Small fabrication shops want laser-welded joints in short runs, but few have a laser room or an integrator. They need a cobot laser welding cart: a robot arm, a 2 kW fibre laser and a wire feeder on one wheeled welding table, with its own enclosure. Dealers deliver it, plug it in and train the welder in a day. They also repair it on site, so a replaced part must not mean teaching every weld again.

Heavy work comes in on an overhead hoist. The welder clamps it with the 16 mm fixture clamps the shop already owns, closes the enclosure and starts. People walk past while it welds, so no harmful laser light may leave. Between jobs the cart is pushed by hand through a workshop door with the enclosure shut. It works indoors, among spatter, fume and grinding dust.

| Target or limit | Value |
|---|---|
| Yearly volume | 100 |
| Laser safety, enclosure shut | Class 1; walls stand a stray beam for 10 s |
| Supply | 230 V single phase, 8.4 kW |
| Work on the table | 2,220 N |
| Area the torch must reach | at least 750 x 550 mm |
| Load on the tool flange, torch included | 10 kg |
| Tool flange | ISO 9409-1-50-4-M6 |
| Return to a taught point | within 0.1 mm |
| Table length open to the hoist and from both sides | at least 750 mm |
| Door to pass, enclosure shut | 1.8 m wide, 2.75 m high |
| Floor space, fully open | 3.2 x 1.85 m |
| Mass | 544 kg |
| Filler wire | 1.2 mm on 300 mm spools |
| Shielding gas | argon, 1 bar |

**Design reasoning**

**Three cases that size the cart**

Three cases set most sizes: 2,220 N of work in the middle of the table, the arm at full stretch with 10 kg on its flange, and a stray beam resting on one spot of a wall for 10 s.

**A dark room that opens under a hoist**

A fixed cabin with front doors is the simplest light trap, but a hoist's hook can't enter it. A lifting hood would raise about 143 kg, and 2 more once its roof is thickened, by 1.2 m, which takes 1.7 kJ and a counterbalance, and would stand about 3.5 m high. So the hood slides back along the table.

It runs on two size 20 profile rails, each 1,880 mm long. The carriages are 921 mm apart and 78 mm long, which leaves 1,880 - 921 - 78 = 881 mm of travel. A wider spacing would carry the hood better but take travel away. Two hydraulic dampers of 40 J act at each end: 80 J stops the 145 kg at 1.05 m/s.

The frame is sawn 40 mm slotted aluminium profile. Its slots hold the panels and most fittings, so 100 hoods a year need no welding jig. The two doors fold 270 degrees against the sides.

**Walls for a beam that misses**

The beam is 6.4 mm wide at the f 175 lens, so 300 mm past the focus it has spread to 11 mm. The walls are 1050 aluminium, which leads heat away faster than steel or the stronger alloys. Thickness follows distance: doors and sides 2.28 mm, back 1.9, roof 1.21. With 600 W absorbed for 10 s, I estimate that sides of 1.9 mm would rise 610 K at 300 mm, against 630 K to melt. That is close; 2.28 mm gives 610 x 1.9 / 2.28 = 508 K. By the same estimate a back of 1.52 mm would rise about 610 K at 500 mm; 1.9 mm gives about 490. The roof rises about 600 K at 800 mm, so it must go up to 1.52 mm, for about 480. The arm's clearance under it has to be worked out first, as J2 alone can swing the wrist into the roof. All three still need a test.

The doors have no windows: about 2 kJ burns through 8 mm of acrylic filter under an 11 mm spot, and 10 s bring 20. A camera on the table shows the weld on the pendant instead.

The hood must clear the decks as it slides. Aluminium angles roof that gap, reaching 45 mm over the decks and 80 mm over the table's rear. The table's 252 holes open into a closed well with a 4.76 mm pan as its floor. Air enters through a chevron louvre and leaves through a capped spigot. The louvre's blades are thinner than the sides and would melt, so a baffle of 2.28 mm stands 15 mm inside them. It overlaps their opening by 70 mm, and a ray from the hole field climbs only 38 while it crosses that gap.

**Reaching the front corner from the back**

A gantry would put beams over the table, in the hoist's way. A six-axis arm at the rear, 1,560 mm from the front, leaves the front free. Its links are 710 and 540 mm. With the tool flange facing down and the beam on the farthest corner hole, the wrist lies 1,162 mm from the shoulder axis, and the arm can stretch to 1,250.

**Torque at full stretch**

One arcminute of backlash at 1.41 m is 0.41 mm, so ordinary planetary gears fail the 0.1 mm target. Strain-wave gears have almost none. Encoders on both motor and output correct what is left.

- J1 and J2: 3.3 N m x 121 x 0.7 = 280 N m rated, 459 peak. The flexible cup stands still, so a 120:1 gear set gives 121. The payload alone asks 10 x 9.81 x 1.41 = 138 N m at J2. With estimated link masses the total is about 280.
- J3: 2 x 101 x 0.7 = 141 N m, of which the gear's mean torque allows 140. The payload asks 69, and the total is about 100.
- J4 to J6: 0.55 x 101 x 0.7 = 39 N m rated. The payload at 219 mm from J4 asks 22.

Three module sizes therefore cover six joints. In each, a crossed-roller bearing takes the tilting moment. A spring-applied brake holds without power: at J2, 4 x 121 = 484 N m.

**Hollow cast links**

The links are hollow, bent and carry a joint seat at each end. Milling from solid can't reach inside them, and a die-casting tool doesn't pay at 100 a year. They are sand cast in A356 round one core, with walls of 4 to 5 mm, and machined only at joints and cover seats. A slanted opening at each corner gives access to screws, motor plugs and harness. Its cover is printed in PA12. The base is a plain cast ring, turned all over.

**A tool point meant to survive a repair**

Dowels fix the base to its plate, the plate to the table, and each piece from flange to torch. The torch's body and handle are 6061, milled and turned. Focus lens and protective window sit in drawers, and the gas enters below the protective window. A phenolic sleeve insulates the barrel, so the laser fires only when nozzle or wire touches the work and closes a circuit through the table. The table is therefore blackened, not painted.

**Table, frame and wheels**

The table is 9.53 mm steel plate, laser cut with 16 mm holes at 50.8 mm. Taken as a full-width beam over the 602 mm between cross tubes, 2,220 N gives 334,000 N mm / 8,140 mm3 = 41 MPa at a row of holes. Below it, two lines of 40 x 80 x 2.5 tube span 1,530 mm between the end panels: 425,000 / 10,200 = 42 MPa each at the rivet-nut holes, from the work alone. If the rear casters carried everything, thicker roof included, each would take 431 kg of its 450, and their 9.53 mm bar would see about 160 MPa. The casters leave 38 kg for the liner called for below. The frame is welded from sawn tube and bent sheet, then powder coated.

**Power and moving leads**

Laser and arm controller draw 26 and 10 A. Two safety contactors in series feed the laser. The hood lock, hood switch and door switches open its interlock through two channels, while the arm keeps its supply for teaching.

The arm's harness passes the hollow joints. The fibre can't bend that tightly, so the torch lead loops outside in slit rubber straps. A loop below the hood feeds its lights and switches.

**Building and servicing it**

The frame comes first, then casters and feet, bay equipment, feeder, table and rails. Joint modules are built aside. The arm goes up from base to flange, each link bolted through a cover opening. Torch, hood and doors follow. The pan unscrews from below for emptying.

**Check against the brief**

The model that follows lacks the thicker roof, the liner for the well under the table, the shields for grommets and fume spigot, the reference for resetting the arm after a repair and the fans' filters. All five, and the proof of the monitored zone's safety rating, hold up its release.

- 100 a year: met; the only hard tooling is foundry patterns and the frame's welding jig.
- Class 1, and 10 s of stray beam: missed at the well under the table, at the fume spigot, at the rubber grommets in table and roof and, for want of margin, at the roof itself; otherwise to be tested. Closer past the focus than 300 mm at sides and doors, 500 at the back and 800 at the roof, only the controller's monitored zone protects the walls. The controller is bought with a safety-rated zone; if the arm leaves it, the pendant's two stop channels open and cut the laser. That rating still has to be proved with this arm's own encoders. The pan is expected to melt at its surface, and a beam slanting through an outer hole would burn through the steel tubes beside the well; pan and tubes need a refractory liner, sized by test. About 4 kJ burns through the table grommets' 14.5 mm of rubber under an 11 mm spot, and the roof's is thinner; each grommet that a beam can reach needs a shield of 2.28 mm aluminium. So does the fume spigot, whose 1 mm cap is thinner than the louvre's blades.
- Supply: not shown; 36 A is 8.28 kW, which leaves 0.12 for the 24 V units. I estimate about 0.1; their rated draws must be added up.
- Table load: met. With table plate and hood also at mid-span, the tubes see 42 x 4,670 / 2,220 = 88 MPa; the steel yields at 235 or more.
- Torch area: the hole field is 864 x 660 mm and its far corner is in reach. Clearance close to the arm is to be tested.
- 10 kg: not shown. With the load's centre at the flange face, estimated link masses already put J2 at its rated torque when stretched. A centre 200 mm further out takes J2 and J4 past rated torque, though not past peak. Weighed links and the torch's own centre must give the mean torque; past rated, those joints need larger modules. No joint can give its rated torque at full speed.
- Tool flange: met, four M6 on a 50 mm circle round a 31.5 mm pilot.
- 0.1 mm return: to be tested.
- Repair without reteaching: missed. Dowel play of 0.03 mm in the handle moves the focus 0.03 x 170 / 14 = 0.36 mm, and no dowel clocks a joint module in its link. A reference for resetting tool point and joint zeros must be added.
- Open table length: met, about 870 mm.
- Door: met, 1,570 mm wide over the hinges and 2,458 high over the stack light; the push by hand is to be measured.
- Floor space: met, about 2,890 x 1,667 mm.
- Mass: missed. The pieces add up to about 633 kg, 16% over; the table plate alone is 105. I keep it for stiffness; a third off its thickness would save only 35 of the 89 kg. The thicker roof will add about 2 kg, the liner more. Will the buyer take a heavier cart?
- Wire and spool: met; the rolls are grooved for 1.2 mm and the hub takes 300 mm spools.
- Argon: the path is there; flow is to be tested.
- Spatter and dust: not shown; the fans of laser and controller need filters, which aren't drawn.
- Training in a day, and the shop's clamps in the 16 mm holes: to be tried.

Two more points stay open. The torch lead bends to about 120 mm radius near the torch, against 165 elsewhere; its bow must widen unless the fibre's maker allows that. The open hood's middle lies 491 mm behind the rear axle, so two legs with screw feet stand under the last cross tube, 520 mm behind the axle. They add 6 kg. The controller opens the hood lock only once the welder has confirmed on the pendant that both feet are screwed down. Stability with an empty table still needs a test.

design.py (build123d, millimetres) builds the pieces and their assembly, and ends with product, the parts list, where each made piece names the folder of its shop programs. Part 1 of 7:

FILE: design.py
"""Cobot laser welding cart: a six-axis arm, a 2 kW fibre laser and a wire feeder on a wheeled table under a sliding hood."""

import math
from collections import defaultdict
from dataclasses import dataclass
from functools import cache
from typing import NamedTuple

from build123d import *


# ---------------------------------------------------------------- standard sizes
PITCH = {2.5: 0.45, 3: 0.5, 4: 0.7, 5: 0.8, 6: 1, 8: 1.25, 10: 1.5, 12: 1, 20: 1.5, 22: 1, 25: 1.5, 28: 1, 32: 1.5, 50: 2}  # coarse, and fine from M12
TAP_DRILL = {2.5: 2.05, 3: 2.5, 4: 3.3, 5: 4.2, 6: 5, 8: 6.8, 10: 8.5, 12: 11, 22: 21}
CLEAR = {2.5: 2.9, 3: 3.4, 4: 4.5, 5: 5.5, 6: 6.6, 8: 9, 10: 11}
COUNTERBORE = {3: 6.2, 4: 8, 5: 9.5, 6: 11, 8: 14}
CAP_HEAD = {2.5: (4.5, 2), 3: (5.5, 2.5), 4: (7, 3), 5: (8.5, 4), 6: (10, 5), 8: (13, 6), 10: (16, 8)}  # ISO 4762: across, key
BUTTON_HEAD = {3: (5.7, 1.65, 2), 4: (7.6, 2.2, 2.5), 5: (9.5, 2.75, 3), 6: (10.5, 3.3, 4), 8: (14, 4.4, 5)}  # ISO 7380: across, high, key
FLAT_HEAD = {5: (11.2, 3), 6: (13.44, 4)}  # ISO 10642: across, key
TAPPING_D, TAPPING_L, TAPPING_PILOT = 4.2, 9.5, 3.2
DRILL_POINT, PANEL_THREAD, MAINS_THREAD = 118, 20, 25
SLIP, TIGHT = 0.04, 0.02  # play of a pilot or a bonded seat, and interference of a press fit, on the diameter
SPIGOT_PLAY, JOURNAL_TIGHT, BEARING_PLAY = 0.1, 0.012, 0.02  # a module in its casting; a ball bearing on its k5 journal, and in its H7 seat
DOWEL_PLAY = 0.03  # in the piece that is lifted off it
LEAD_IN, RELIEF = 0.5, (2, 0.7)  # chamfer of a seat; width and depth of the groove behind a thread
CLINCH_D, RIVET_NUT = 6.4, {5: (7, 12), 6: (9, 15)}  # hole of a self-clinching nut M5; hole and length of a rivet nut
SCREW_LENGTHS = (6, 8, 10, 12, 14, 16, 20, 25, 30, 35, 40, 45, 50, 55, 60)
X, Y, Z = Vector(1, 0, 0), Vector(0, 1, 0), Vector(0, 0, 1)


# ---------------------------------------------------------------- joint modules
class Joint(NamedTuple):
    """One size of joint module. z is its axis, toward the output; z = 0 is the face of the link that carries it."""

    tag: str
    gear: int  # catalogue size of the strain-wave set, hat type
    ratio: int
    rim_r: float  # outside of flange, brim and crossed-roller bearing
    race: tuple  # crossed-roller bearing: radius of its bore, radius of its raceway, width
    flange_t: float
    plate_t: float  # seal plate and brim together
    plate_pilot_r: float
    cup_r: float  # tube of the flexspline
    brim: tuple  # its brim: the radius at which the diaphragm ends, thickness
    spline: tuple  # circular spline: outer radius, width
    output_t: float
    pilot_r: float
    floor_t: float  # of the link that the output carries
    mount: tuple  # each ring of screws: thread, radius, count; class 12.9, set with threadlocker
    output_screws: tuple
    link_screws: tuple
    rear_screws: tuple
    dowel: float
    spigot_r: float
    stator: tuple  # outer radius, radius of the rotor, length
    shaft: float
    tube: tuple  # diameter, wall
    brake: tuple  # radius, length
    lead_r: float  # where the gauges' leads run down the housing's wall
    waves: int  # of the rear bearing's preload spring

    seat_z = property(lambda j: j.flange_t + j.plate_t)
    brim_z = property(lambda j: j.seat_z - j.brim[1])
    diaphragm_z = property(lambda j: j.seat_z - 0.5 - FLEX_T)
    floor_z = property(lambda j: j.flange_t + PLATE_SPIGOT + 0.5)
    gauge_r = property(lambda j: (j.cup_r + j.brim[0]) / 2)
    race_z = property(lambda j: j.seat_z + j.race[2])
    spline_z = property(lambda j: j.race_z + 1)
    output_z = property(lambda j: j.spline_z + j.spline[1])
    top_z = property(lambda j: j.output_z + j.output_t)
    output_r = property(lambda j: j.spline[0] + 2.5)
    seal_r = property(lambda j: j.rim_r + 2.5)
    body_r = property(lambda j: j.spigot_r - 0.5)
    rear_z = property(lambda j: STATOR_Z - j.stator[2] - 3)
    rear_bearing_z = property(lambda j: j.rear_z + REAR_SPIGOT - REAR_SEAT + WAVE_SPRING[0])
    brake_z = property(lambda j: j.rear_z - REAR_T)
    back_z = property(lambda j: j.brake_z - j.brake[1])
    board_z = property(lambda j: j.back_z - SPACER_L)
    ring_z = property(lambda j: j.board_z + READ_GAP)
    wave_z = property(lambda j: j.spline_z - 4)
    seat_d = property(lambda j: j.shaft - 1)
    land_d = property(lambda j: j.shaft - 3)
    plug_r = property(lambda j: max(j.brake[0], MOTOR_RING_R + MOTOR_PLUG[0] + 1) - MOTOR_PLUG[0] / 2 - 0.5)
    motor_lead_r = property(lambda j: j.stator[0] - 4)


LARGE = Joint(
    tag="L", gear=32, ratio=120, rim_r=71, race=(44, 56.5, 25), flange_t=9, plate_t=12, plate_pilot_r=61.3, cup_r=41, brim=(57, 3.6), spline=(55, 20), output_t=12, pilot_r=22, floor_t=10,
    mount=(6, 66, 8), output_screws=(5, 50, 12), link_screws=(8, 36, 8), rear_screws=(4, 51, 3), dowel=6,
    spigot_r=56, stator=(47, 28, 40), shaft=30, tube=(21, 1), brake=(40, 18), lead_r=51, waves=5)
MEDIUM = Joint(
    tag="M", gear=25, ratio=100, rim_r=55, race=(34, 44, 21), flange_t=7, plate_t=9, plate_pilot_r=47.8, cup_r=32, brim=(44, 3.3), spline=(42.5, 14), output_t=10, pilot_r=17, floor_t=9,
    mount=(4, 51, 8), output_screws=(4, 38.5, 12), link_screws=(6, 27, 6), rear_screws=(3, 41, 3), dowel=5,
    spigot_r=45, stator=(38, 23, 34), shaft=25, tube=(16, 1), brake=(33, 16), lead_r=41, waves=5)
SMALL = Joint(
    tag="S", gear=17, ratio=100, rim_r=40, race=(23.5, 31.5, 18), flange_t=6, plate_t=7, plate_pilot_r=34.3, cup_r=21.5, brim=(30, 3), spline=(30, 8), output_t=9, pilot_r=12, floor_t=7,
    mount=(3, 37, 6), output_screws=(3, 27, 8), link_screws=(4, 20.5, 8), rear_screws=(3, 29, 3), dowel=4,
    spigot_r=33, stator=(25, 16, 24), shaft=20, tube=(12, 1), brake=(26, 14), lead_r=28.5, waves=4)
BALL_W, BALL_STEP = 7, 12  # 68 series ball bearings: width, and outside less bore
FRONT_BEARING_Z, STATOR_Z, REAR_T, REAR_SPIGOT, REAR_SEAT = -1.5, -4, 7, 2, 8
WAVE_SPRING = (1.5, 0.4)  # behind the floating rear bearing: fitted height, thickness
SNAP_RING, SNAP_GROOVE = (1.2, 1.75, 3), (1.3, 1)  # ahead of the front bearing: thick, wide, its gap; its groove's width, and the land beyond
SNAP_RING_Z = FRONT_BEARING_Z + BALL_W
SNAP_GROOVE_Z = SNAP_RING_Z - (SNAP_GROOVE[0] - SNAP_RING[0]) / 2
PLATE_SPIGOT, PLATE_LIP, FLEX_T, GAUGE_ANGLES, GAUGE_BUSH = 1.5, (1.5, 2), 0.4, (225, 315), (5, 2.5)  # lip: wide, over the brim; bush: outside, bore
SHAFT_SEAL, BUSH_L, TUBE_GAP = (8, 4), 8, 1  # a shaft seal's outside less its bore, and its width; the centre tube's bush, and its wall
MOTOR_PLUG, MOTOR_PLUG_ANGLE, BOND_ANGLE, BOND_SCREW, BOND_LUG_T = (10, 14, 7), 120, 65, 3, 0.8
BRAKE_FLANGE_T, SHAFT_FLAT, PILOT_H, SEAL_W = 3, 0.8, 3, 6
LEAD_D, MOTOR_LEAD_D, LEAD_ANGLE, MOTOR_LEAD_ANGLE = 3.4, 4.5, 270, 90
STACK_ANGLE = 202.5
RING_T, OUTPUT_RING_R, MOTOR_RING_R, READ_GAP = 3, 17, 20.5, 1.4  # the magnets lie 0.4 over their chips
SPACER_L, SPACER_R, SPACER_ANGLE = 10, 23.5, 60
BOARD_R, BOARD_HOLE_R, BOARD_T = 28, 8, 1.6
BUS_ANGLES, BUS_SOCKET_R, GAUGE_SOCKET_R = (0, 120), 13, 26
SEAM = 1  # between a link's mouth and the next link's skirt

# ---------------------------------------------------------------- arm
SHOULDER_H, UPPER_ARM_L, FOREARM_L, WRIST_OFFSET, FLANGE_L = 245, 710, 540, 150, 160
ARM_OFFSET = 222  # of the upper arm from the arm's centre plane
J1_SEAM, J2_SEAM, J3_SEAM, J4_SEAM, J5_SEAM, J6_SEAM = 97, 125, 140, 130, 63, 98
BASE_R, BASE_NECK_R, BASE_RING_Z, BASE_FOOT_T = 95, 76, 66, 14
BASE_BOLTS, BASE_DOWELS, BASE_DOWEL_L = (8, 86, 4), (8, 80, 2), 20
DIAMOND_PIN = (7.96, 1.2, 9)  # the second dowel of arm plate and base: across its lands, a land's width, its round shank's length
SHOULDER_R, FOOT_R, HEAD_R, ELBOW_R, FOREARM_R, TIP_R, J5_R, WRIST_R = 80, 73, 57, 63, 48, 52, 49, 46
RIM_T, RIM_W, COVER_T, COVER_SEAT, SPOT_FACE = 8, 6, 3, 3.5, 1.5
GASKET_T, GASKET_GAP = 1, 0.8  # free, and squeezed under a cover
GREEN_RING_L, GREEN_RING_T = 23, 2
STATUS_X, STATUS_W, STATUS_HALF = 44, 7, 42  # the light strip in the shoulder cover
ISO_SCREWS, ISO_PILOT, ISO_DOWEL, ISO_ANGLE = (6, 25, 4), 31.5, 6, 45  # tool flange ISO 9409-1-50-4-M6
CAP_R, CAP_H, CAP_EAR_R, CELL_D, CELL_L, CELL_Y = 47, 42, 54, 17, 45, 46  # behind the foot cover
CELL_PLAY = 0.5  # at each end of a cell, in its cradle
STRAPS, STRAP_W, EYE_H, EYE_Y = {"upper arm": (55, 520), "forearm": (46, -250)}, 24, 18, 10  # each strap: radius, place along its link
BASE_X, HEADING, LEAN, FOREARM_RISE = 1560, 34, 60.5, 3


@dataclass(eq=False)
class Bend:
    """A link's rounded corner: it comes in along +x and leaves along +y; a slanted cover closes its outside."""

    name: str
    at: Location
    r_in: float
    r_out: float
    fillet: float
    tilt: float
    cover_at: float
    screw: float
    screws: tuple  # places along half of the rim, from its lower end


class Port(NamedTuple):
    """Where a link meets a joint module: a mouth carries the module, a seat is bolted to its output."""

    joint: Joint
    at: Plane
    mouth: bool
    spot_d: float  # the least spot face under a seat's screws: a deep seat takes a stouter tool
    earthed: bool  # a link that carries no module has an earth screw in this seat


@dataclass(eq=False)
class Link:
    wall: float
    bends: tuple
    legs: tuple  # each: its axis, and rows of (place along it, radius)
    ports: tuple


def port(joint, origin, way, mouth=False, spot_d=12, earthed=False):
    return Port(joint, Plane(origin, x_dir=Z, z_dir=way), mouth, spot_d, earthed)


ALONG_X, ALONG_Y = Plane((0, 0, 0), -Y, X), Plane((0, 0, 0), X, Y)
AT_HEAD = Pos(0, UPPER_ARM_L) * Rot(0, 0, 90)
SHOULDER = Link(
    5,
    (Bend("Shoulder cover", Pos(), SHOULDER_R, SHOULDER_R, 14, 43, 21, 4, (0.14, 0.47, 0.8)),),
    ((ALONG_X, ((J1_SEAM - SHOULDER_H + SEAM, SHOULDER_R), (-SHOULDER_R - 14, SHOULDER_R))), (ALONG_Y, ((SHOULDER_R + 14, SHOULDER_R), (J2_SEAM, SHOULDER_R)))),
    (port(LARGE, (J1_SEAM - SHOULDER_H, 0), X), port(LARGE, (0, J2_SEAM), Y, True)))
UPPER_ARM = Link(
    5,
    (Bend("Foot cover", Pos(), SHOULDER_R, FOOT_R, 10, 20, 25, 4, (0, 0.3, 0.66, 1)), Bend("Head cover", AT_HEAD, HEAD_R, ELBOW_R, 6, 70, 20, 4, (0, 0.5, 0.85))),
    ((ALONG_X, ((J2_SEAM - ARM_OFFSET + SEAM, SHOULDER_R), (-FOOT_R - 10, SHOULDER_R))),
     (ALONG_Y, ((SHOULDER_R + 10, FOOT_R), (200, 69), (360, 59), (520, 55), (UPPER_ARM_L - ELBOW_R - 6, HEAD_R))),
     (Plane(AT_HEAD * ALONG_Y.location), ((HEAD_R + 6, ELBOW_R), (ARM_OFFSET - J3_SEAM, ELBOW_R)))),
    (port(LARGE, (J2_SEAM - ARM_OFFSET, 0), X), port(MEDIUM, (J3_SEAM - ARM_OFFSET, UPPER_ARM_L), -X, True)))
ELBOW = Link(
    4.5,
    (Bend("Elbow cover", Pos(), ELBOW_R, 54, 10, 38, 13, 3, (0.2, 0.72)),),
    ((ALONG_X, ((SEAM - J3_SEAM, ELBOW_R), (-54 - 10, ELBOW_R))), (ALONG_Y, ((ELBOW_R + 10, 54), (J4_SEAM - SEAM, FOREARM_R)))),
    (port(MEDIUM, (-J3_SEAM, 0), X, earthed=True), port(SMALL, (0, J4_SEAM), -Y)))
FOREARM = Link(
    4,
    (Bend("Forearm cover", Pos(), TIP_R, J5_R, 6, 70, 23, 3, (0, 0.5, 0.85)),),
    ((ALONG_X, ((J4_SEAM - FOREARM_L, FOREARM_R), (-250, 46), (-J5_R - 6, TIP_R))), (ALONG_Y, ((TIP_R + 6, J5_R), (J5_SEAM, J5_R)))),
    (port(SMALL, (J4_SEAM - FOREARM_L, 0), -X, True), port(SMALL, (0, J5_SEAM), Y, True)))
WRIST = Link(
    4,
    (Bend("Wrist cover", Pos(), J5_R, WRIST_R, 8, 40, 13, 3, (0.2, 0.72)),),
    ((ALONG_X, ((J5_SEAM - WRIST_OFFSET + SEAM, J5_R), (-WRIST_R - 8, J5_R))), (ALONG_Y, ((J5_R + 8, WRIST_R), (J6_SEAM, WRIST_R)))),
    (port(SMALL, (J5_SEAM - WRIST_OFFSET, 0), X, spot_d=11), port(SMALL, (0, J6_SEAM), Y, True)))

# ---------------------------------------------------------------- torch
ADAPTER_R, ADAPTER_T, BRACKET_W, BRACKET_SCREW_X = 42, 12, 46, 34
MIRROR = Vector(-128, 0, -265)  # the scanning mirror, from the tool flange
BARREL_ANGLE, HANDLE_ANGLE, WIRE_ANGLE = 34, 24, 31  # from upright, each to its side; the wire from the barrel
BODY_W, BODY_T, BODY_FRONT, BODY_REAR, BOSS_L, BEAM_D, GALVO_D = 46, 40, 85, 85, 45, 16, 22
HANDLE_D, HANDLE_END, HANDLE_SPIGOT, LENS_D, THREAD_L = 28, 150, (24, 14), 20, 10
FIBRE_DEPTH, COLLIMATOR_F, COLLIMATOR_T = 25, 40, 4  # the fibre's face below the handle's end
COLLIMATOR_AT = HANDLE_END - FIBRE_DEPTH - COLLIMATOR_F - COLLIMATOR_T / 2
WOBBLE_MIRROR = (22, 12, 1.5)  # an ellipse, which shows 10.7 by 12 to a beam of 8 at most
TORCH_PIN, BRACKET_PIN_Y, SADDLE_PIN_IN = (4, 12), 13, 3.5  # the dowels that fix the tool point
CLAMP_AT, CLAMP_L, CLAMP_H, CLAMP_GAP, CLAMP_SCREW = 95, 50, 20, 0.5, (18, 16)
DRAWER_GLASS = {"Focus lens": 3.5, "Protective window": 2}  # thickness
DRAWERS_Z, DRAWER, DRAWER_SCREW_X, GAS_Z = (-26, -44), (30, 10, 34), 19, -60
NOSE_END, TUBE_D, TUBE_SPAN, NOZZLE_END, FOCUS_Z = -108, 16, (-168, -88), -192, -200
SLEEVE = (26, 11, 2)  # it insulates the barrel from the body: across, deep, its flange
NOSE_SEAT, SENSE_AT = -BODY_FRONT - SLEEVE[2], (-17, -136.5)  # the contact lead's lug on the guide bracket (x, z)
PLUG_COLLAR, PLUG_BOOT, NUT_THREAD_L, LEAD_CLAMP, LEAD_CLAMP_AT, TORCH_LEAD_D = (26, 14), 40, 12, (40, 22, 28), 207, 14  # the clamp: wide, long, between its screws
TICK = (0.5, 0.25)  # the focus scale's rings: wide, deep
GUIDE_D, GUIDE_SPAN, GUIDE_GRIP, GUIDE_BRACKET_T, TIP_START = 12, (40, 95), (60, 78), 22, 17  # along the wire, from the focus

# ---------------------------------------------------------------- cart
THIN_T, SHEET_T, SHELF_T, PANEL_T, DECK_T, BRACKET_T, PLATE_T, ARM_PLATE_T, CLIP_T = 1.21, 1.52, 1.9, 2.28, 3.04, 4.76, 9.53, 19.05, 0.76
CART_X, CART_W, RETURN_W, RETURN_LIP = (55, 1585), 920, 100, 20
FLOOR_Z, TOP_FRAME_Z, RAIL_Z, DECK_Z = 235, 886, 946, 966
LOW_TUBE, LOW_CROSS_TUBE, LONG_TUBE, CROSS_TUBE, BEAM = (40, 20, 3), (40, 20, 2), (40, 40, 3), (40, 80, 2.5), (25, 40)  # wide, high, wall
TABLE_L, TABLE_W = 1900, 762
FLOOR_NOSE = 17  # table and decks reach so far forward, over the turned-in foot of the shut doors
CROSS_X, LOW_CROSS_X = (65, 667, 1269, 1595, 1880), (81, 400, 780, 1559)
LEG_Y, LEG_Z, FOOT_Z = 400, 48, 25  # the legs under the last cross tube; the undersides of their end plates and of the raised feet
STRINGER_Y, STRINGERS = 375, (("Long stringer", 3), ("Long stringer", 3), ("Middle stringer", 2), ("Rear stringer", 2))  # between each two cross tubes, with the table's screws in it
PAN_T, CONTACT_AT = 4.76, Vector(140, -STRINGER_Y - CROSS_TUBE[0] / 2, 915)
GRID_X, GRID_PITCH, GRID_ROWS, GRID_COLUMNS, GRID_D = 235, 50.8, 18, 14, 16
TABLE_SCREW_Y, DECK_SCREW_Y, BEAM_SCREW_X = 366, 410, (40, 280, 690, 1120, 1500, 1860)
ARM_PLATE, ARM_PLATE_X, ARM_PLATE_SCREW, ARM_PLATE_DOWEL_Y, ARM_PLATE_BORE = (310, 310), 1520, (135, 135), 90, 120
ARM_PLATE_SPARES, REAR_SPARES = ((1405, 70), (1425, 92)), ((1512, 1564), (507, 545))  # unused holes: in the arm plate (x, y to both sides), in the rear panel's near return (x, z)
HARNESS_AT, HARNESS_LEAD_D, ARM_PLUG, ARM_SOCKET = Vector(BASE_X - 6, 0), 19, (37, 45), (32, 12)  # the arm's lead; its plug, and the thread that holds it
LEAD_WAYS, LEAD_WAY_D = {"Table grommet": (Vector(1440, -270), TORCH_LEAD_D), "Conduit grommet": (Vector(1720, -270), 9), "Harness grommet": (HARNESS_AT, HARNESS_LEAD_D), "Camera grommet": (Vector(1440, 270), 5)}, 40  # through the table, each with its lead
CAMERA_AT, CAMERA_H = Vector(1200, 300), 94  # its place on the table, and the height of its lens
RAIL, RAIL_PITCH, RAIL_FIRST, CARRIAGE, CARRIAGE_HOLES, CARRIAGE_AT = (20, 17.5), 60, 50, (78, 44, 30), (36, 32), (69, 990)  # size 20 profile rail, square block
PAD, PAD_T, PAD_SCREW, PAD_TAB = (60, 46), 7.94, 20, (50, 68)  # between a carriage and the hood; its tab meets the damper
DAMPER_Z, DAMPER_HALF, DAMPER_STROKE, DAMPER_CAP, DAMPER_LUG = 904, 62, 26, (16, 7), (70, 34)
BUFFER_T = 10  # between each end of a rail and its stop
FUME_AT, FUME_D, FUME_SCREWS = Vector(1715, 250), 100, (5, 88, 4)  # the extractor's port in the table
FUME_TRAP = (36, 26, 62, 75)  # over the table: the port's mouth, the rim and the roof of its cap; the cap's radius
WHEEL_D, WHEEL_W, HUB_D, CASTER_PLATE, CASTER_HOLES, CASTER_Y, TRAIL = 203, 50, 128, (100, 115, 6), (70, 86), 360, 65
SWIVEL_X, RIGID_X, LOCK_X = 270, 1360, 215
FRONT_BAR, REAR_BAR = (165, 330), (1300, 1420)
BAY_FRONT = -430
LASER_X, LASER, LASER_FOOT_H, LASER_FOOT = 369, (294, 660, 464), 78, (105, 170, 600)
CONTACT_SOCKET = (-52, 150)  # on the laser's front (x, z)
BOX_X, BOX, BOX_Z, DOOR_LIP = 773, (300, 400, 200), 343, 20
CONTROLLER_X, CONTROLLER, CONTROLLER_Z, CONTROLLER_SCREW = 1235, (410, 277, 370), 360, (160, 100)
FEEDER_AT, FEEDER, FEEDER_BEVEL, PARTITION_X, PARTITION_FLANGE = Vector(1705, -20, 152), (210, 560, 350), 35, -30, 55
SPOOL_AT, SPOOL, WIRE_X, WIRE_Z, ROLLS_Y, ROLL_D, ROLL_W, ROLL_BORE = (110, 174), (300, 100, 51), 45, 60, -180, 40, 12, 12
STATION_Y, STATION_Z, STATION, PENDANT_Y, PENDANT_Z, PENDANT = -310, 800, (70, 150, 55), 180, 640, (40, 330, 210)
REGULATOR_AT, FENCE = Vector(CART_X[0], -425, 730), (610, 25, 20)
FENCE_DIAMOND = (15.8, 2.4)  # its second pin: across its lands, a land's width
FRONT_WAYS, REAR_WAYS = ((-340, 700), (-280, 700)), ((-350, 620), (-200, 620), (300, 330), (-390, 540), (100, 620))  # cable holes (y, z)
MAINS_D, LASER_CORD_D, HOOD_LEAD_D = 15, 13, 7  # H07RN-F 3 x 6 and 3 x 4 mm2, and the control lead of the hood
LASER_SOCKETS = {"mains": (-105, 180), "safety": (-105, 260), "serial": (-105, 340), "gas": (-105, 420), "feeder": (120, 300), "torch": (118, 490)}  # on the back (x, z)
CONTROLLER_SOCKETS, SOCKET_L = {"mains": (-150, 80), "safety": (-90, 80), "serial": (-30, 80), "network": (30, 80), "camera": (90, 80), "arm": (140, 320)}, 16
LOOP_AT, LOOP_X, LOOP_FOOT, LOOP_OFFSET = Vector(TABLE_L, -560, TOP_FRAME_Z + 20), 1490, (80, 44, 14, 60), 12.5  # the service loop: its end on the cart, its place along the hood, its fittings
HOOD_LOCK_AT, HOOD_LOCK, TONGUE = Vector(TABLE_L, 250, TOP_FRAME_Z + 20), (170, 36, 30, 140), (22, 4, 24, 56)  # long, wide, high, between its screws; wide, thick, depth in the lock, between its screws
SHELF_Z = FLOOR_Z + LOW_TUBE[1] + SHELF_T
TABLE_Z = DECK_Z + PLATE_T
INNER_Y = CART_W / 2 - PANEL_T
LOW_TUBE_X = (CART_X[0] + 6, CART_X[1] - 6)

# ---------------------------------------------------------------- hood
HOOD_X, HOOD_SHUT, HOOD_OPEN, HOOD_L, HOOD_W, HOOD_Z = 770, -20, 861, 1980, 1549, (926, 2261)
BAR, SLOT_W, SLOT_DEPTH, LIP_T, CORE_D, PANEL_GRIP = 40, 8.2, 12, 4, 6.8, 10  # slotted profile 40, slot 8
DOOR_Z, DOOR_START, DOOR_GAP, OVERLAP = (982, 2218), 54, 2, 8
HINGE_OFFSET, KNUCKLE_R, LEAF_T, DOOR_SWING, DOOR_SCREWS = 6, 4.5, 2, 270, 5
STACK_LIGHT_X, ACTUATOR_AT, ACTUATOR, HOOD_SWITCH_X, JUNCTION_Z = 238, (693, 2157), (90, 46, 42), 1764, 1200
HOOD_SWITCH, HOOD_ACTUATOR, SWITCH_GAP = (88, 22, 34), (18, 38, 40), 3  # the actuator: long, how far it hangs down, between its screws
CATCH, OPEN_CATCH, STRIKE_T = (60, 20, 44), (44, 18, 28), 2  # magnetic catches: long, wide, between their screws
ARMATURE, ARMATURE_PAD, CORNER_SCREWS = (100, 18, 6, 70), (1.5, 1.2), (-28, 0)  # long, wide, thick, between its screws; the pad free, and squeezed
SEAL_FOOT, SEAL_REACH, SEAL_GAP, FLAP = 14, 43, 0.2, (2, 18, 0.3)  # rubber behind the metal laps; the rear flap: thick, long, pressed
LAP_Z, LAP_T, SIDE_LAP, REAR_LAP, LAP_SCREW_H, REAR_LAP_SCREWS = 975, 3, (80, 20), (120, 25), 13, 5  # the angles that roof the gaps at the hood's foot: reach, height
SKIN_FOOT, SKIN_RETURN, RETURN_FROM, DOOR_GASKET = 960, 20, 115, (5, 16.5)  # a skin's foot is turned in under the floor, from this far off the hinge; its gasket: thick, high
LAP_STRIP = (12, 16.5, 2229)  # over the joint of the doors: beside its screws, past the middle, top
LOUVRE, LOUVRE_RIM, LOUVRE_AT, LOUVRE_BLADES = (220, 140, 30), 18, Vector(-150, 450), (14, 16, 1.6)  # the air inlet in the far front panel; its blades: pitch, rise, thickness
LOUVRE_BAFFLE = (360, 280, 15)  # wide, high, its gap to the louvre
POST_L, CROSS_L = HOOD_Z[1] - HOOD_Z[0] - 2 * BAR, HOOD_W - 2 * BAR
WALL_Y = (HOOD_W - BAR) / 2
BEAM_Y, DAMPER_Y = CROSS_L / 2 - PAD_T - CARRIAGE[2], (CROSS_L - PAD_T) / 2
DAMPER_X = (HOOD_OPEN + HOOD_SHUT + sum(CARRIAGE_AT)) / 2  # the front carriage comes to it as the hood opens, the rear one as it shuts
DAMPER_END = HOOD_SHUT + CARRIAGE_AT[1] + PAD_TAB[0] - DAMPER_X + DAMPER_STROKE - 1
DOOR_END = HOOD_W / 2 + HINGE_OFFSET - DOOR_GAP
DOOR_H, DOOR_RAIL_L, DOOR_MIDDLE = DOOR_Z[1] - DOOR_Z[0], DOOR_END - DOOR_START - 2 * BAR, sum(DOOR_Z) / 2
SKIN_FACE = HINGE_OFFSET - 0.2  # the skin's inner face, from the hinge's axis


# ---------------------------------------------------------------- features
class Bore(NamedTuple):
    """A drilled hole from the point at, along a direction. tap: the thread's length; end: "through", "point" or "flat"."""

    at: Vector
    along: Vector
    d: float
    depth: float
    tap: float = 0
    end: str = "through"
    ream: bool = False
    sink: float = 0


def polar(r, angle, z=0.0):
    return Vector(r * math.cos(math.radians(angle)), r * math.sin(math.radians(angle)), z)


def circle_of(screws, z=0.0, start=0.0):
    """The places of a ring of screws (thread, radius, count)."""
    _, r, count = screws
    return [polar(r, start + 360 * k / count, z) for k in range(count)]


def clear(places, along, d, depth):
    return [Bore(Vector(p), along, CLEAR[d], depth) for p in places]


def tapped(places, along, d, depth, blind=False):
    return [Bore(Vector(p), along, d, depth + (3 * PITCH[d] if blind else 0), depth, "point" if blind else "through") for p in places]


def counterbored(places, along, d, depth, head):
    return clear(places, along, d, depth) + [Bore(Vector(p), along, COUNTERBORE[d], head, end="flat") for p in places]


def moved(holes, plane):
    """Holes that are given in a plane's own coordinates, in those of the piece."""
    return [h._replace(at=plane.from_local_coords(h.at), along=plane.from_local_coords(h.along) - plane.origin) for h in holes]


def revolved(rows):
    """A solid of revolution about z, from rows of (radius, z)."""
    return Solid.revolve(Face(Wire.make_polygon([(r, 0, z) for r, z in rows])), 360, Axis.Z)


def drill(holes):
    """Cuts these holes into the piece that is being built."""
    cuts = []
    for h in holes:
        r = (TAP_DRILL[h.d] if h.tap and h.tap < h.depth else h.d) / 2
        rows = [(0, 0), (h.sink / 2, 0), (h.d / 2, (h.sink - h.d) / 2)] if h.sink else [(0, 0), (h.d / 2, 0)]
        rows += [(h.d / 2, h.tap), (r, h.tap)] * (r < h.d / 2) + [(r, h.depth)]
        rows += [(0, h.depth + (h.end == "point") * r / math.tan(math.radians(DRILL_POINT / 2)))]
        cuts.append(revolved(rows).moved(Plane(h.at, z_dir=h.along).location))
    add(cuts, mode=Mode.SUBTRACT)


def broken(rows):
    """A profile whose corners with a third number are chamfered by it."""
    out = []
    for k, row in enumerate(rows):
        here = Vector(*row[:2])
        sides = (rows[k - 1], rows[(k + 1) % len(rows)]) if len(row) > 2 else ()
        out += [tuple(here + (Vector(*side[:2]) - here).normalized() * row[2])[:2] for side in sides] or [row]
    return out


def turned(rows, mode=Mode.ADD):
    """Revolves a profile of (radius, z) about z, into the piece that is being built."""
    with BuildSketch(Plane.XZ) as profile:
        with BuildLine():
            Polyline(broken(rows), close=True)
        make_face()
    revolve(profile.sketch, Axis.Z, mode=mode)


def ring(r0, r1, z0, z1):
    return [(r0, z0), (r1, z0), (r1, z1), (r0, z1)]


def rounded(rows, close=True):
    """The edges of an outline through rows of (x, y), whose corners with a third number are rounded by it."""
    path = []
    for k, row in enumerate(rows):
        here = Vector(*row[:2])
        if len(row) > 2:
            a, b = ((Vector(*side[:2]) - here).normalized() for side in (rows[k - 1], rows[(k + 1) % len(rows)]))
            half = math.radians(a.get_angle(b)) / 2
            path.append([here + a * row[2] / math.tan(half), here + (a + b).normalized() * row[2] * (1 / math.sin(half) - 1), here + b * row[2] / math.tan(half)])
        else:
            path.append([here])
    arcs = [Edge.make_three_point_arc(*p) for p in path if len(p) > 1]
    return arcs + [Edge.make_line(p[-1], q[0]) for p, q in zip(path, path[1:] + path[:close]) if (p[-1] - q[0]).length > 1e-6]


def prism(rows, plane, depth, mode=Mode.ADD):
    """Extrudes an outline from a plane, along the plane's normal."""
    extrude(plane.from_local_coords(Face(Wire(rounded(rows)))), depth, plane.z_dir, mode=mode)


def bend_radius(t):
    return math.ceil(2 * t) / 2 * (1 if t < 3 else 1.5)


def folded(rows, t, plane, width):
    """Sheet of thickness t, bent at each corner of rows, lying to the left of them, and extruded from a plane."""
    points, sides = [Vector(*row) for row in rows], ([], [])
    for k, here in enumerate(points):
        lefts = [Z.cross(b - a).normalized() for a, b in zip(points[max(k - 1, 0):k + 1], points[max(k, 1):k + 2])]
        inside = here + (lefts[0] + lefts[-1]) * t / (1 + lefts[0].dot(lefts[-1]))
        turn = lefts[0].cross(lefts[-1]).Z
        for side, p, outer in zip(sides, (here, inside), (turn > 0, turn < 0)):
            side.append((p.X, p.Y, bend_radius(t) + t * outer) if abs(turn) > 1e-6 else (p.X, p.Y))
    prism(sides[0] + sides[1][::-1], plane, width)


def tray(x, y, t, walls):
    """A floor of x by y outside on z = 0, with a wall of these heights at -x, +x, -y and +y, open at the corners."""
    edge = bend_radius(t) + t
    block((edge - x / 2, x / 2 - edge), (edge - y / 2, y / 2 - edge), (0, t))
    for out, half, length, high in zip((-X, X, -Y, Y), (x / 2, x / 2, y / 2, y / 2), (y, y, x, x), walls):
        plane = Plane((0, 0, 0), out, out.cross(Z)).offset(edge + 0.3 - length / 2)
        folded([(half - edge - 1, 0), (half, 0), (half, high)], t, plane, length - 2 * edge - 0.6)


def about(size, middle=0.0):
    return middle - size / 2, middle + size / 2


def block(x, y, z, mode=Mode.ADD, radius=0, along=Axis.Z):
    """A box between the limits x, y and z, its edges along one axis rounded."""
    box = Solid.make_box(*(abs(b - a) for a, b in (x, y, z)), Plane((min(x), min(y), min(z))))
    add(box.fillet(radius, box.edges().filter_by(along)) if radius else box, mode=mode)


def rod(at, along, d, length, mode=Mode.ADD):
    add(Solid.make_cylinder(d / 2, length, Plane(at, z_dir=along)), mode=mode)


def relief(d, z, way):
    """The groove behind a thread that runs from a shoulder at z, upward (1) or downward (-1)."""
    return ring(d / 2 - RELIEF[1], d / 2, *sorted((z, z + way * RELIEF[0])))


def lathe_piece(rows, holes=(), grooves=()):
    with BuildPart() as piece:
        turned(rows)
        for groove in grooves:
            turned(groove, Mode.SUBTRACT)
        if holes:
            drill(holes)
    return piece.part


def threads(holes):
    """The tapped holes of a bought part, as the product lists them."""
    return [{"male": False, "d": h.d, "pitch": PITCH[h.d], "from": h.at, "to": h.at + h.along * h.tap} for h in holes if h.tap]


# ---------------------------------------------------------------- standard parts
def key_socket(key, top, depth):
    with BuildSketch(Plane.XY.offset(top)) as socket:
        RegularPolygon(key / 2, 6, major_radius=False)
    extrude(socket.sketch, -depth, mode=Mode.SUBTRACT)


def make_cap_screw(d, length):
    across, key = CAP_HEAD[d]
    with BuildPart() as screw:
        turned([(0, -length), (d / 2, -length, min(0.12 * d, 0.6)), (d / 2, 0), (across / 2, 0), (across / 2, d, 0.08 * d), (0, d)])
        key_socket(key, d, 0.55 * d)
    return screw.part


def make_button_screw(d, length):
    across, high, key = BUTTON_HEAD[d]
    with BuildPart() as screw:
        turned([(0, -length), (d / 2, -length, min(0.12 * d, 0.6)), (d / 2, 0), (across / 2, 0), (across / 2, 0.15 * high), (0.45 * across, 0.4 * high), (0.65 * key, high), (0, high)])
        key_socket(key, high, 0.6 * high)
    return screw.part


def make_flat_screw(d, length):
    across, key = FLAT_HEAD[d]
    with BuildPart() as screw:
        turned([(0, -length), (d / 2, -length, 0.1 * d), (d / 2, (d - across) / 2), (across / 2, 0), (0, 0)])
        key_socket(key, 0, 0.44 * d)
    return screw.part


def make_tapping_screw():
    with BuildPart() as screw:
        turned([(0, -TAPPING_L), (0.4, -TAPPING_L), (TAPPING_D / 2, -6.1), (TAPPING_D / 2, 0), (4, 0), (4, 2), (2.6, 3.5), (0, 3.5)])
        for x, y in ((4, 0.9), (0.9, 4)):
            block(about(x), about(y), (1.7, 3.5), Mode.SUBTRACT)
    return screw.part


def make_set_screw(d, length):
    with BuildPart() as screw:
        turned([(0, -length), (d / 2, -length, 0.12 * d), (d / 2, 0), (0, 0)])
        key_socket(d / 2, 0, 0.39 * length)
    return screw.part


def make_clinch_nut():
    """z = 0 is the face of the sheet that it is pressed into."""
    return lathe_piece([(2.5, -1.4), (CLINCH_D / 2, -1.4), (CLINCH_D / 2, 0), (4.4, 0), (4.4, 4, 0.4), (2.5, 4)])


def rivet_holes(places, along, d, wall):
    return [Bore(Vector(p), along, RIVET_NUT[d][0], wall, sink=RIVET_NUT[d][0] + 1) for p in places]


def rivet_thread(d):
    return threads(tapped([Z * -RIVET_NUT[d][1]], Z, d, 1.5 * d))


def make_rivet_nut(d):  # drawn without the bulge that setting raises behind the wall
    r, length = RIVET_NUT[d][0] / 2, RIVET_NUT[d][1]
    return lathe_piece([(d / 2, -length), (r, -length), (r, -0.5), (r + 0.5, 0), (d / 2 + 0.2, 0), (d / 2 + 0.2, 1.5 * d - length), (d / 2, 1.5 * d - length)])


def make_dowel(d, length):
    return lathe_piece([(0, 0), (d / 2, 0, 0.1 * d), (d / 2, length, 0.1 * d), (0, length)])


def relieve(x, d, land, z):
    """Cuts a pin to a diamond: it bears on two lands, square to x, and gives way along x."""
    waist = land / 2 + d / 2 * math.tan(math.radians(30))
    for side in (-1, 1):
        prism([(x + side * u, v) for u, v in ((land / 2, -d / 2), (waist, 0), (land / 2, d / 2), (d, d / 2), (d, -d / 2))], Plane.XY.offset(z[0]), z[1] - z[0], Mode.SUBTRACT)


def make_diamond_pin():
    (head, land, shank), r = DIAMOND_PIN, BASE_DOWELS[0] / 2
    with BuildPart() as pin:
        turned([(0, 0), (r, 0, 0.8), (r, shank), (head / 2, shank), (head / 2, BASE_DOWEL_L, 0.8), (0, BASE_DOWEL_L)])
        relieve(0, head, land, (shank, BASE_DOWEL_L))
    return pin.part


def ball_track(bore, outside, width, gap=0.0):
    r, ball, middle = (bore + 0.32 * (outside - bore)) / 2 + gap, 0.12 * (outside - bore), width / 2
    return [(r, 0), (r, middle - ball), (r + ball, middle), (r, middle + ball), (r, width)]


def make_inner_ring(bore, outside, width):
    return lathe_piece([(bore / 2, 0), *ball_track(bore, outside, width), (bore / 2, width)])


def make_outer_ring(bore, outside, width):
    return lathe_piece([(outside / 2, width), *ball_track(bore, outside, width, 0.1)[::-1], (outside / 2, 0)])


# ---------------------------------------------------------------- joint modules: made pieces
def stack_places(j, z):
    """Two screws keep a module together until it is mounted."""
    return circle_of((j.mount[0], j.mount[1], 2), z, STACK_ANGLE)


def link_places(j, z):
    return circle_of(j.link_screws, z, 180 / j.link_screws[2])


def dowel_place(j, z):
    return polar(j.link_screws[1] - 2, 0, z)


def bond_frame(j):
    """Where the earth core of the motor's cable is screwed to the rear plate."""
    return Rot(0, 0, BOND_ANGLE) * Pos(j.rear_screws[1], 0, j.brake_z)


def motor_housing_profile(j):
    top, seat_r, bore_r = j.flange_t + PLATE_SPIGOT, (j.shaft + BALL_STEP + BEARING_PLAY) / 2, j.stator[0] + SLIP / 2
    lip_r, spigot_r, shoulder = j.shaft / 2 + 4, j.spigot_r - SPIGOT_PLAY / 2, FRONT_BEARING_Z + BALL_W
    return [(bore_r, j.rear_z, LEAD_IN), (j.body_r, j.rear_z, 0.3), (j.body_r, -6), (spigot_r, -5), (spigot_r, 0), (j.rim_r, 0, 0.3), (j.rim_r, j.flange_t, LEAD_IN),
            (j.plate_pilot_r - SLIP / 2, j.flange_t), (j.plate_pilot_r - SLIP / 2, top, 0.3), (lip_r, top, 0.3), (lip_r, shoulder), (seat_r, shoulder), (seat_r, FRONT_BEARING_Z, LEAD_IN),
            (bore_r - 3, FRONT_BEARING_Z), (bore_r - 3, STATOR_Z), (bore_r, STATOR_Z)]


def motor_housing_holes(j):
    top = j.flange_t + PLATE_SPIGOT
    half = (top - j.rear_z) / 2 + 1
    return (clear(circle_of(j.mount, j.flange_t), -Z, j.mount[0], j.flange_t) + tapped(stack_places(j, j.flange_t), -Z, j.mount[0], j.flange_t)
            + tapped(circle_of(j.rear_screws, j.rear_z), Z, j.rear_screws[0], 9, blind=True)
            + [Bore(polar(j.lead_r, LEAD_ANGLE, z), way, LEAD_D, half) for z, way in ((top, -Z), (j.rear_z, Z))])


def make_motor_housing(j):
    return lathe_piece(motor_housing_profile(j), motor_housing_holes(j))


def rear_plate_profile(j):
    top, seat_r, lip_r = j.rear_z + REAR_SPIGOT, (j.shaft + BALL_STEP + BEARING_PLAY) / 2, j.shaft / 2 + 4
    return [(lip_r, j.brake_z, 0.3), (j.body_r, j.brake_z, 0.3), (j.body_r, j.rear_z, 0.3), (j.stator[0], j.rear_z), (j.stator[0], top, LEAD_IN),
            (seat_r, top, LEAD_IN), (seat_r, top - REAR_SEAT), (lip_r, top - REAR_SEAT)]


def rear_plate_holes(j):
    return clear(circle_of(j.rear_screws, j.brake_z), Z, j.rear_screws[0], REAR_T) + tapped([bond_frame(j).position], Z, BOND_SCREW, REAR_T) + [
        Bore(polar(j.lead_r, LEAD_ANGLE, j.brake_z), Z, LEAD_D, REAR_T), Bore(polar(j.motor_lead_r, MOTOR_LEAD_ANGLE, j.brake_z), Z, MOTOR_LEAD_D, REAR_T + REAR_SPIGOT)]


def make_rear_plate(j):
    return lathe_piece(rear_plate_profile(j), rear_plate_holes(j))


def rotor_shaft_profile(j):
    wave_top, top, end, rear = j.output_z - 3, j.output_z + SHAFT_SEAL[1], j.back_z - 1 - RING_T, j.rear_bearing_z + BALL_W
    bore_r, seat_r, journal_r, middle_r = j.tube[0] / 2 + TUBE_GAP, (j.seat_d - SLIP) / 2, (j.shaft + JOURNAL_TIGHT) / 2, (j.shaft + 3 - SLIP) / 2
    front_end = SNAP_GROOVE_Z + sum(SNAP_GROOVE) + 1
    return [(bore_r, end), (seat_r, end, 0.3), (seat_r, rear - BALL_W - 1), (journal_r, rear - BALL_W), (journal_r, rear), (middle_r, rear, 0.3), (middle_r, FRONT_BEARING_Z, 0.3),
            (journal_r, FRONT_BEARING_Z), (journal_r, front_end - 1), (seat_r, front_end), (seat_r, wave_top), (j.land_d / 2, wave_top + 1), (j.land_d / 2, top, LEAD_IN), (bore_r, top)]


def shaft_flats(j):
    """Where the flats for the brake's hub and the wave generator begin and end."""
    return [(j.back_z - 1 - RING_T, j.brake_z - 1), (j.wave_z, j.output_z - 2)]


def make_rotor_shaft(j):
    with BuildPart() as shaft:
        turned(rotor_shaft_profile(j))
        turned(ring(j.seat_d / 2, j.shaft, SNAP_GROOVE_Z, SNAP_GROOVE_Z + SNAP_GROOVE[0]), Mode.SUBTRACT)
        for span in shaft_flats(j):
            block((j.seat_d / 2 - SHAFT_FLAT, j.shaft), (-j.shaft, j.shaft), span, Mode.SUBTRACT)
    return shaft.part


def seal_plate_profile(j):
    bore_r, seal_r, outer_r = j.seat_d / 2 + 1, (j.seat_d + SHAFT_SEAL[0]) / 2, j.rim_r + PLATE_LIP[0]
    shoulder, top = j.floor_z + SHAFT_SEAL[1], j.seat_z + PLATE_LIP[1]
    return [(bore_r, shoulder), (seal_r, shoulder), (seal_r, j.floor_z, LEAD_IN), (j.plate_pilot_r, j.floor_z), (j.plate_pilot_r, j.flange_t, 0.3), (outer_r, j.flange_t, 0.3), (outer_r, top, 0.3), (bore_r, top, 0.3)]


def seal_plate_seat(j):
    """The recess that centres the flexspline's brim and the crossed-roller bearing: inner radius, outer radius, floor."""
    return (j.seat_d + SHAFT_SEAL[0]) / 2 + 3, j.rim_r + SLIP / 2, j.brim_z


def stack_holes(j, z, depth):
    return clear(circle_of(j.mount, z) + stack_places(j, z), -Z, j.mount[0], depth)


def seal_plate_holes(j):
    return stack_holes(j, j.brim_z, j.brim_z - j.flange_t) + [Bore(polar(j.lead_r, LEAD_ANGLE, j.brim_z), -Z, GAUGE_BUSH[0], j.brim_z - j.floor_z)]


def make_seal_plate(j):
    """It carries the brim, and keeps the gear's grease out of the motor."""
    return lathe_piece(seal_plate_profile(j), seal_plate_holes(j), [ring(*seal_plate_seat(j), j.seat_z + PLATE_LIP[1])])


def output_flange_profile(j):
    bore_r, lip_r, pilot_r, seal_r = (j.tube[0] + SLIP) / 2, j.spline[0] + SLIP / 2, j.pilot_r - SLIP / 2, (j.land_d + SHAFT_SEAL[0]) / 2
    shoulder, tube_top = j.output_z + SHAFT_SEAL[1] + 0.5, centre_tube_span(j)[1]
    return [(bore_r, shoulder, LEAD_IN), (seal_r, shoulder), (seal_r, j.output_z, LEAD_IN), (lip_r, j.output_z), (lip_r, j.output_z - 2, LEAD_IN), (j.output_r, j.output_z - 2, 0.3), (j.output_r, j.top_z, LEAD_IN),
            (pilot_r, j.top_z), (pilot_r, j.top_z + PILOT_H, 1), (bore_r - j.tube[1], j.top_z + PILOT_H, LEAD_IN), (bore_r - j.tube[1], tube_top), (bore_r, tube_top)]


def output_flange_holes(j):
    d = j.output_screws[0]
    return (counterbored(circle_of(j.output_screws, j.top_z), -Z, d, j.output_t, d + 0.5) + tapped(link_places(j, j.top_z), -Z, j.link_screws[0], j.output_t)
            + [Bore(dowel_place(j, j.top_z), -Z, j.dowel - TIGHT, j.output_t, ream=True)])


def make_output_flange(j):
    return lathe_piece(output_flange_profile(j), output_flange_holes(j))


def centre_tube_span(j):
    return j.ring_z, j.top_z + PILOT_H - 1


def make_centre_tube(j):
    return lathe_piece(ring(j.tube[0] / 2 - j.tube[1], j.tube[0] / 2, *centre_tube_span(j)))


def spacer_places(z=0.0):
    return circle_of((2.5, SPACER_R, 3), z, SPACER_ANGLE)


def make_joint_board():
    with BuildPart() as board:
        with BuildSketch():
            Circle(BOARD_R)
            Circle(BOARD_HOLE_R, mode=Mode.SUBTRACT)
            with Locations(spacer_places()):
                Circle(2.7 / 2, mode=Mode.SUBTRACT)
        extrude(amount=BOARD_T)
    return board.part


# ---------------------------------------------------------------- joint modules: bought pieces
def make_stator(j):
    outer_r, rotor_r, length = j.stator
    return lathe_piece([(rotor_r + 0.5, STATOR_Z - length), (outer_r, STATOR_Z - length, 1), (outer_r, STATOR_Z, 0.5), (rotor_r + 0.5, STATOR_Z)])


def make_rotor(j):
    return lathe_piece(ring((j.shaft + 3) / 2, j.stator[1], STATOR_Z - j.stator[2] + 4, STATOR_Z - 4))


def flat_bore(j, z0, z1):
    """The bore of a hub that the rotor shaft drives by its flat."""
    with BuildSketch(Plane.XY.offset(z0)) as bore:
        Circle(j.seat_d / 2)
        with Locations((j.seat_d / 2 - SHAFT_FLAT + SLIP, 0)):
            Rectangle(j.shaft, j.shaft, align=(Align.MIN, Align.CENTER), mode=Mode.SUBTRACT)
    extrude(bore.sketch, z1 - z0, mode=Mode.SUBTRACT)


def brake_holes(j):
    return tapped(spacer_places(j.back_z), Z, 2.5, 6, blind=True)

def make_brake(j):
    radius, bore_r, disc_r = j.brake[0], j.shaft / 2 + 1, j.brake[0] - 6
    with BuildPart() as brake:
        turned([(bore_r, j.back_z), (radius, j.back_z, 0.5), (radius, j.brake_z - BRAKE_FLANGE_T), (j.body_r, j.brake_z - BRAKE_FLANGE_T), (j.body_r, j.brake_z),
                (j.shaft / 2 + 4 - SLIP / 2, j.brake_z), (j.shaft / 2 + 4 - SLIP / 2, j.brake_z + 1), (bore_r, j.brake_z + 1),
                (bore_r, j.brake_z - 2), (disc_r + 0.5, j.brake_z - 2), (disc_r + 0.5, j.brake_z - 5), (bore_r, j.brake_z - 5)])
        drill(brake_holes(j) + clear(circle_of(j.rear_screws, j.brake_z), -Z, j.rear_screws[0], BRAKE_FLANGE_T))
        block((-3, 3), (-j.rim_r, 2 - j.lead_r), (j.back_z, j.brake_z), Mode.SUBTRACT)
        block((-3, 3), (j.motor_lead_r - 2.5, j.rim_r), (j.back_z, j.brake_z), Mode.SUBTRACT)
        prism([(-3, -4), (10, -4), (10, 7), (-3, 7)], Plane(bond_frame(j)).offset(-BRAKE_FLANGE_T), BRAKE_FLANGE_T, Mode.SUBTRACT)
    return brake.part


def make_brake_disc(j):
    hub_r, disc_r = j.shaft / 2 + 0.7, j.brake[0] - 6
    with BuildPart() as disc:
        turned([(0, j.brake_z - 10), (hub_r, j.brake_z - 10), (hub_r, j.brake_z - 4.7), (disc_r, j.brake_z - 4.7), (disc_r, j.brake_z - 2.3), (hub_r, j.brake_z - 2.3), (hub_r, j.brake_z - 1), (0, j.brake_z - 1)])
        flat_bore(j, j.back_z, j.brake_z)
    return disc.part


def race_span(j):
    """The inner ring stands clear over the flexspline's diaphragm."""
    return j.seat_z + 3, j.race_z


def race_holes(j):
    return tapped(circle_of(j.output_screws, j.spline_z), -Z, j.output_screws[0], j.spline_z - race_span(j)[0])


def make_outer_race(j):
    r, middle = j.race[1] + 0.25, sum(race_span(j)) / 2
    rows = [(r, j.seat_z), (j.rim_r, j.seat_z, 0.5), (j.rim_r, j.race_z, 0.5), (r, j.race_z), (r, middle + 2.5), (r + 2.5, middle), (r, middle - 2.5)]
    return lathe_piece(rows, stack_holes(j, j.race_z, j.race[2]))


def make_inner_race(j):
    """Its ground lip centres the circular spline."""
    r, low, middle, lip_r = j.race[1] + 0.15, race_span(j)[0], sum(race_span(j)) / 2, j.spline[0] + BEARING_PLAY / 2
    return lathe_piece([(j.race[0], low), (r, low), (r, middle - 2.5), (r + 2.5, middle), (r, middle + 2.5), (r, j.spline_z + 2), (lip_r, j.spline_z + 2, 0.3), (lip_r, j.spline_z), (j.race[0], j.spline_z)], race_holes(j))


def make_flexspline(j):
    """Hat type, as in the units of sizes 32, 25 and 17: its diaphragm runs outward to a brim of 142, 110 or 80, which is clamped under the bearing's outer ring."""
    low, top, bore_r = j.diaphragm_z, j.output_z - 1, j.brim[0]
    return lathe_piece([(bore_r, j.brim_z, 0.3), (j.rim_r, j.brim_z, 0.3), (j.rim_r, j.seat_z), (bore_r, j.seat_z), (bore_r, low + FLEX_T), (j.cup_r, low + FLEX_T), (j.cup_r, top),
                        (j.cup_r - 0.8, top), (j.cup_r - 0.8, j.spline_z), (j.cup_r - FLEX_T, j.spline_z - 2), (j.cup_r - FLEX_T, low), (bore_r, low)], stack_holes(j, j.seat_z, j.brim[1]))


def make_circular_spline(j):
    rows = [(j.cup_r + 0.1, j.spline_z), (j.spline[0], j.spline_z, 0.3), (j.spline[0], j.output_z, 0.3), (j.cup_r + 0.1, j.output_z)]
    return lathe_piece(rows, clear(circle_of(j.output_screws, j.output_z), -Z, j.output_screws[0], j.spline[1]))


def make_wave_generator(j):
    hub_r, top = j.shaft / 2 + 3, j.output_z - 3
    with BuildPart() as wave:
        turned([(0, j.wave_z), (hub_r, j.wave_z), (hub_r, j.spline_z), (j.cup_r - 0.9, j.spline_z), (j.cup_r - 0.9, top), (0, top)])
        flat_bore(j, j.wave_z, top)
    return wave.part


def make_motor_ring(j):
    """Its poles are 3.7 long and the output ring's 1.5, so that neither field reaches the other's chip."""
    top, rim_r = j.back_z - 1, OUTPUT_RING_R + 0.5
    with BuildPart() as encoder:
        turned([(0, top), (0, top - RING_T), (rim_r, top - RING_T), (rim_r, j.ring_z), (MOTOR_RING_R, j.ring_z), (MOTOR_RING_R, top)])
        flat_bore(j, top - RING_T, top)
    return encoder.part


def make_output_ring(j):
    return lathe_piece(ring((j.tube[0] + SLIP) / 2, OUTPUT_RING_R, j.ring_z, j.ring_z + RING_T))


def make_tube_bush(j):
    """It steadies the centre tube's free end in the rotor shaft."""
    return lathe_piece(ring((j.tube[0] + 2 * SLIP) / 2, j.tube[0] / 2 + TUBE_GAP - SLIP / 2, 0, BUSH_L))


def make_shaft_seal(d):
    """Its lip presses on a shaft of this diameter, and looks up at the grease."""
    r, outer_r, wide = d / 2, (d + SHAFT_SEAL[0]) / 2 + 0.1, SHAFT_SEAL[1]
    return lathe_piece([(r + 0.6, 0), (outer_r, 0, 0.3), (outer_r, wide), (outer_r - 1.2, wide), (outer_r - 1.2, 1.2), (r + 1.6, 1.2), (r + 1, wide - 0.8), (r + 0.3, wide - 0.8), (r - 0.2, wide - 1.6)])


def make_wave_spring(j):
    """It is drawn 0.2 into the outer ring that it preloads."""
    (high, thick), waves = WAVE_SPRING, j.waves
    rise, steps = (high + 0.2 - thick) / 2, 12 * waves
    edges = [Edge.make_spline([polar(r, 360 * k / steps, rise * (1 - math.cos(math.tau * waves * k / steps))) for k in range(steps)], periodic=True) for r in (j.shaft / 2 + 4, (j.shaft + BALL_STEP) / 2 - 0.2)]
    with BuildPart() as spring:
        add(Solid.extrude(Face.make_surface_from_curves(*edges), Z * thick))
    return spring.part


def make_snap_ring(j):
    """It takes the wave generator's thrust toward the diaphragm into the front bearing's inner ring."""
    thick, wide, gap = SNAP_RING
    with BuildPart() as clip:
        turned(ring(j.seat_d / 2, j.seat_d / 2 + wide, 0, thick))
        block((0, j.shaft), about(gap), (0, thick), Mode.SUBTRACT)
    return clip.part


def make_bond_lug():
    """A ring terminal with its barrel bent down."""
    with BuildPart() as lug:
        block(about(5.5), (-2.75, 6), (-BOND_LUG_T, 0), radius=2.5)
        rod((0, 4.6, 0), -Z, 2.6, 7)
        drill([Bore(Vector(), -Z, BOND_SCREW + 0.2, BOND_LUG_T)])
    return lug.part


def make_lip_seal(j):
    """It is stretched 1.6 to 2% onto the housing; its lip presses on the next link's land."""
    free_r, body_r, lip_r = j.rim_r - min(1.15, round(0.021 * j.rim_r, 2)), j.rim_r + 1.9, j.seal_r + 0.2
    return lathe_piece([(free_r, 0.5), (body_r, 0.5), (body_r, 2), (lip_r, 3.5), (lip_r, 4.5), (body_r, SEAL_W - 0.5), (free_r, SEAL_W - 0.5)])


def make_spacer():
    return lathe_piece(ring(2.7 / 2, 2.5, 0, SPACER_L))


def make_gauge_bush(j):
    """It lines the seal plate's hole and closes round the gauges' two leads, and is drawn open"""
    return lathe_piece(ring(GAUGE_BUSH[1] / 2, GAUGE_BUSH[0] / 2 + 0.15, 0, j.brim_z - j.floor_z))
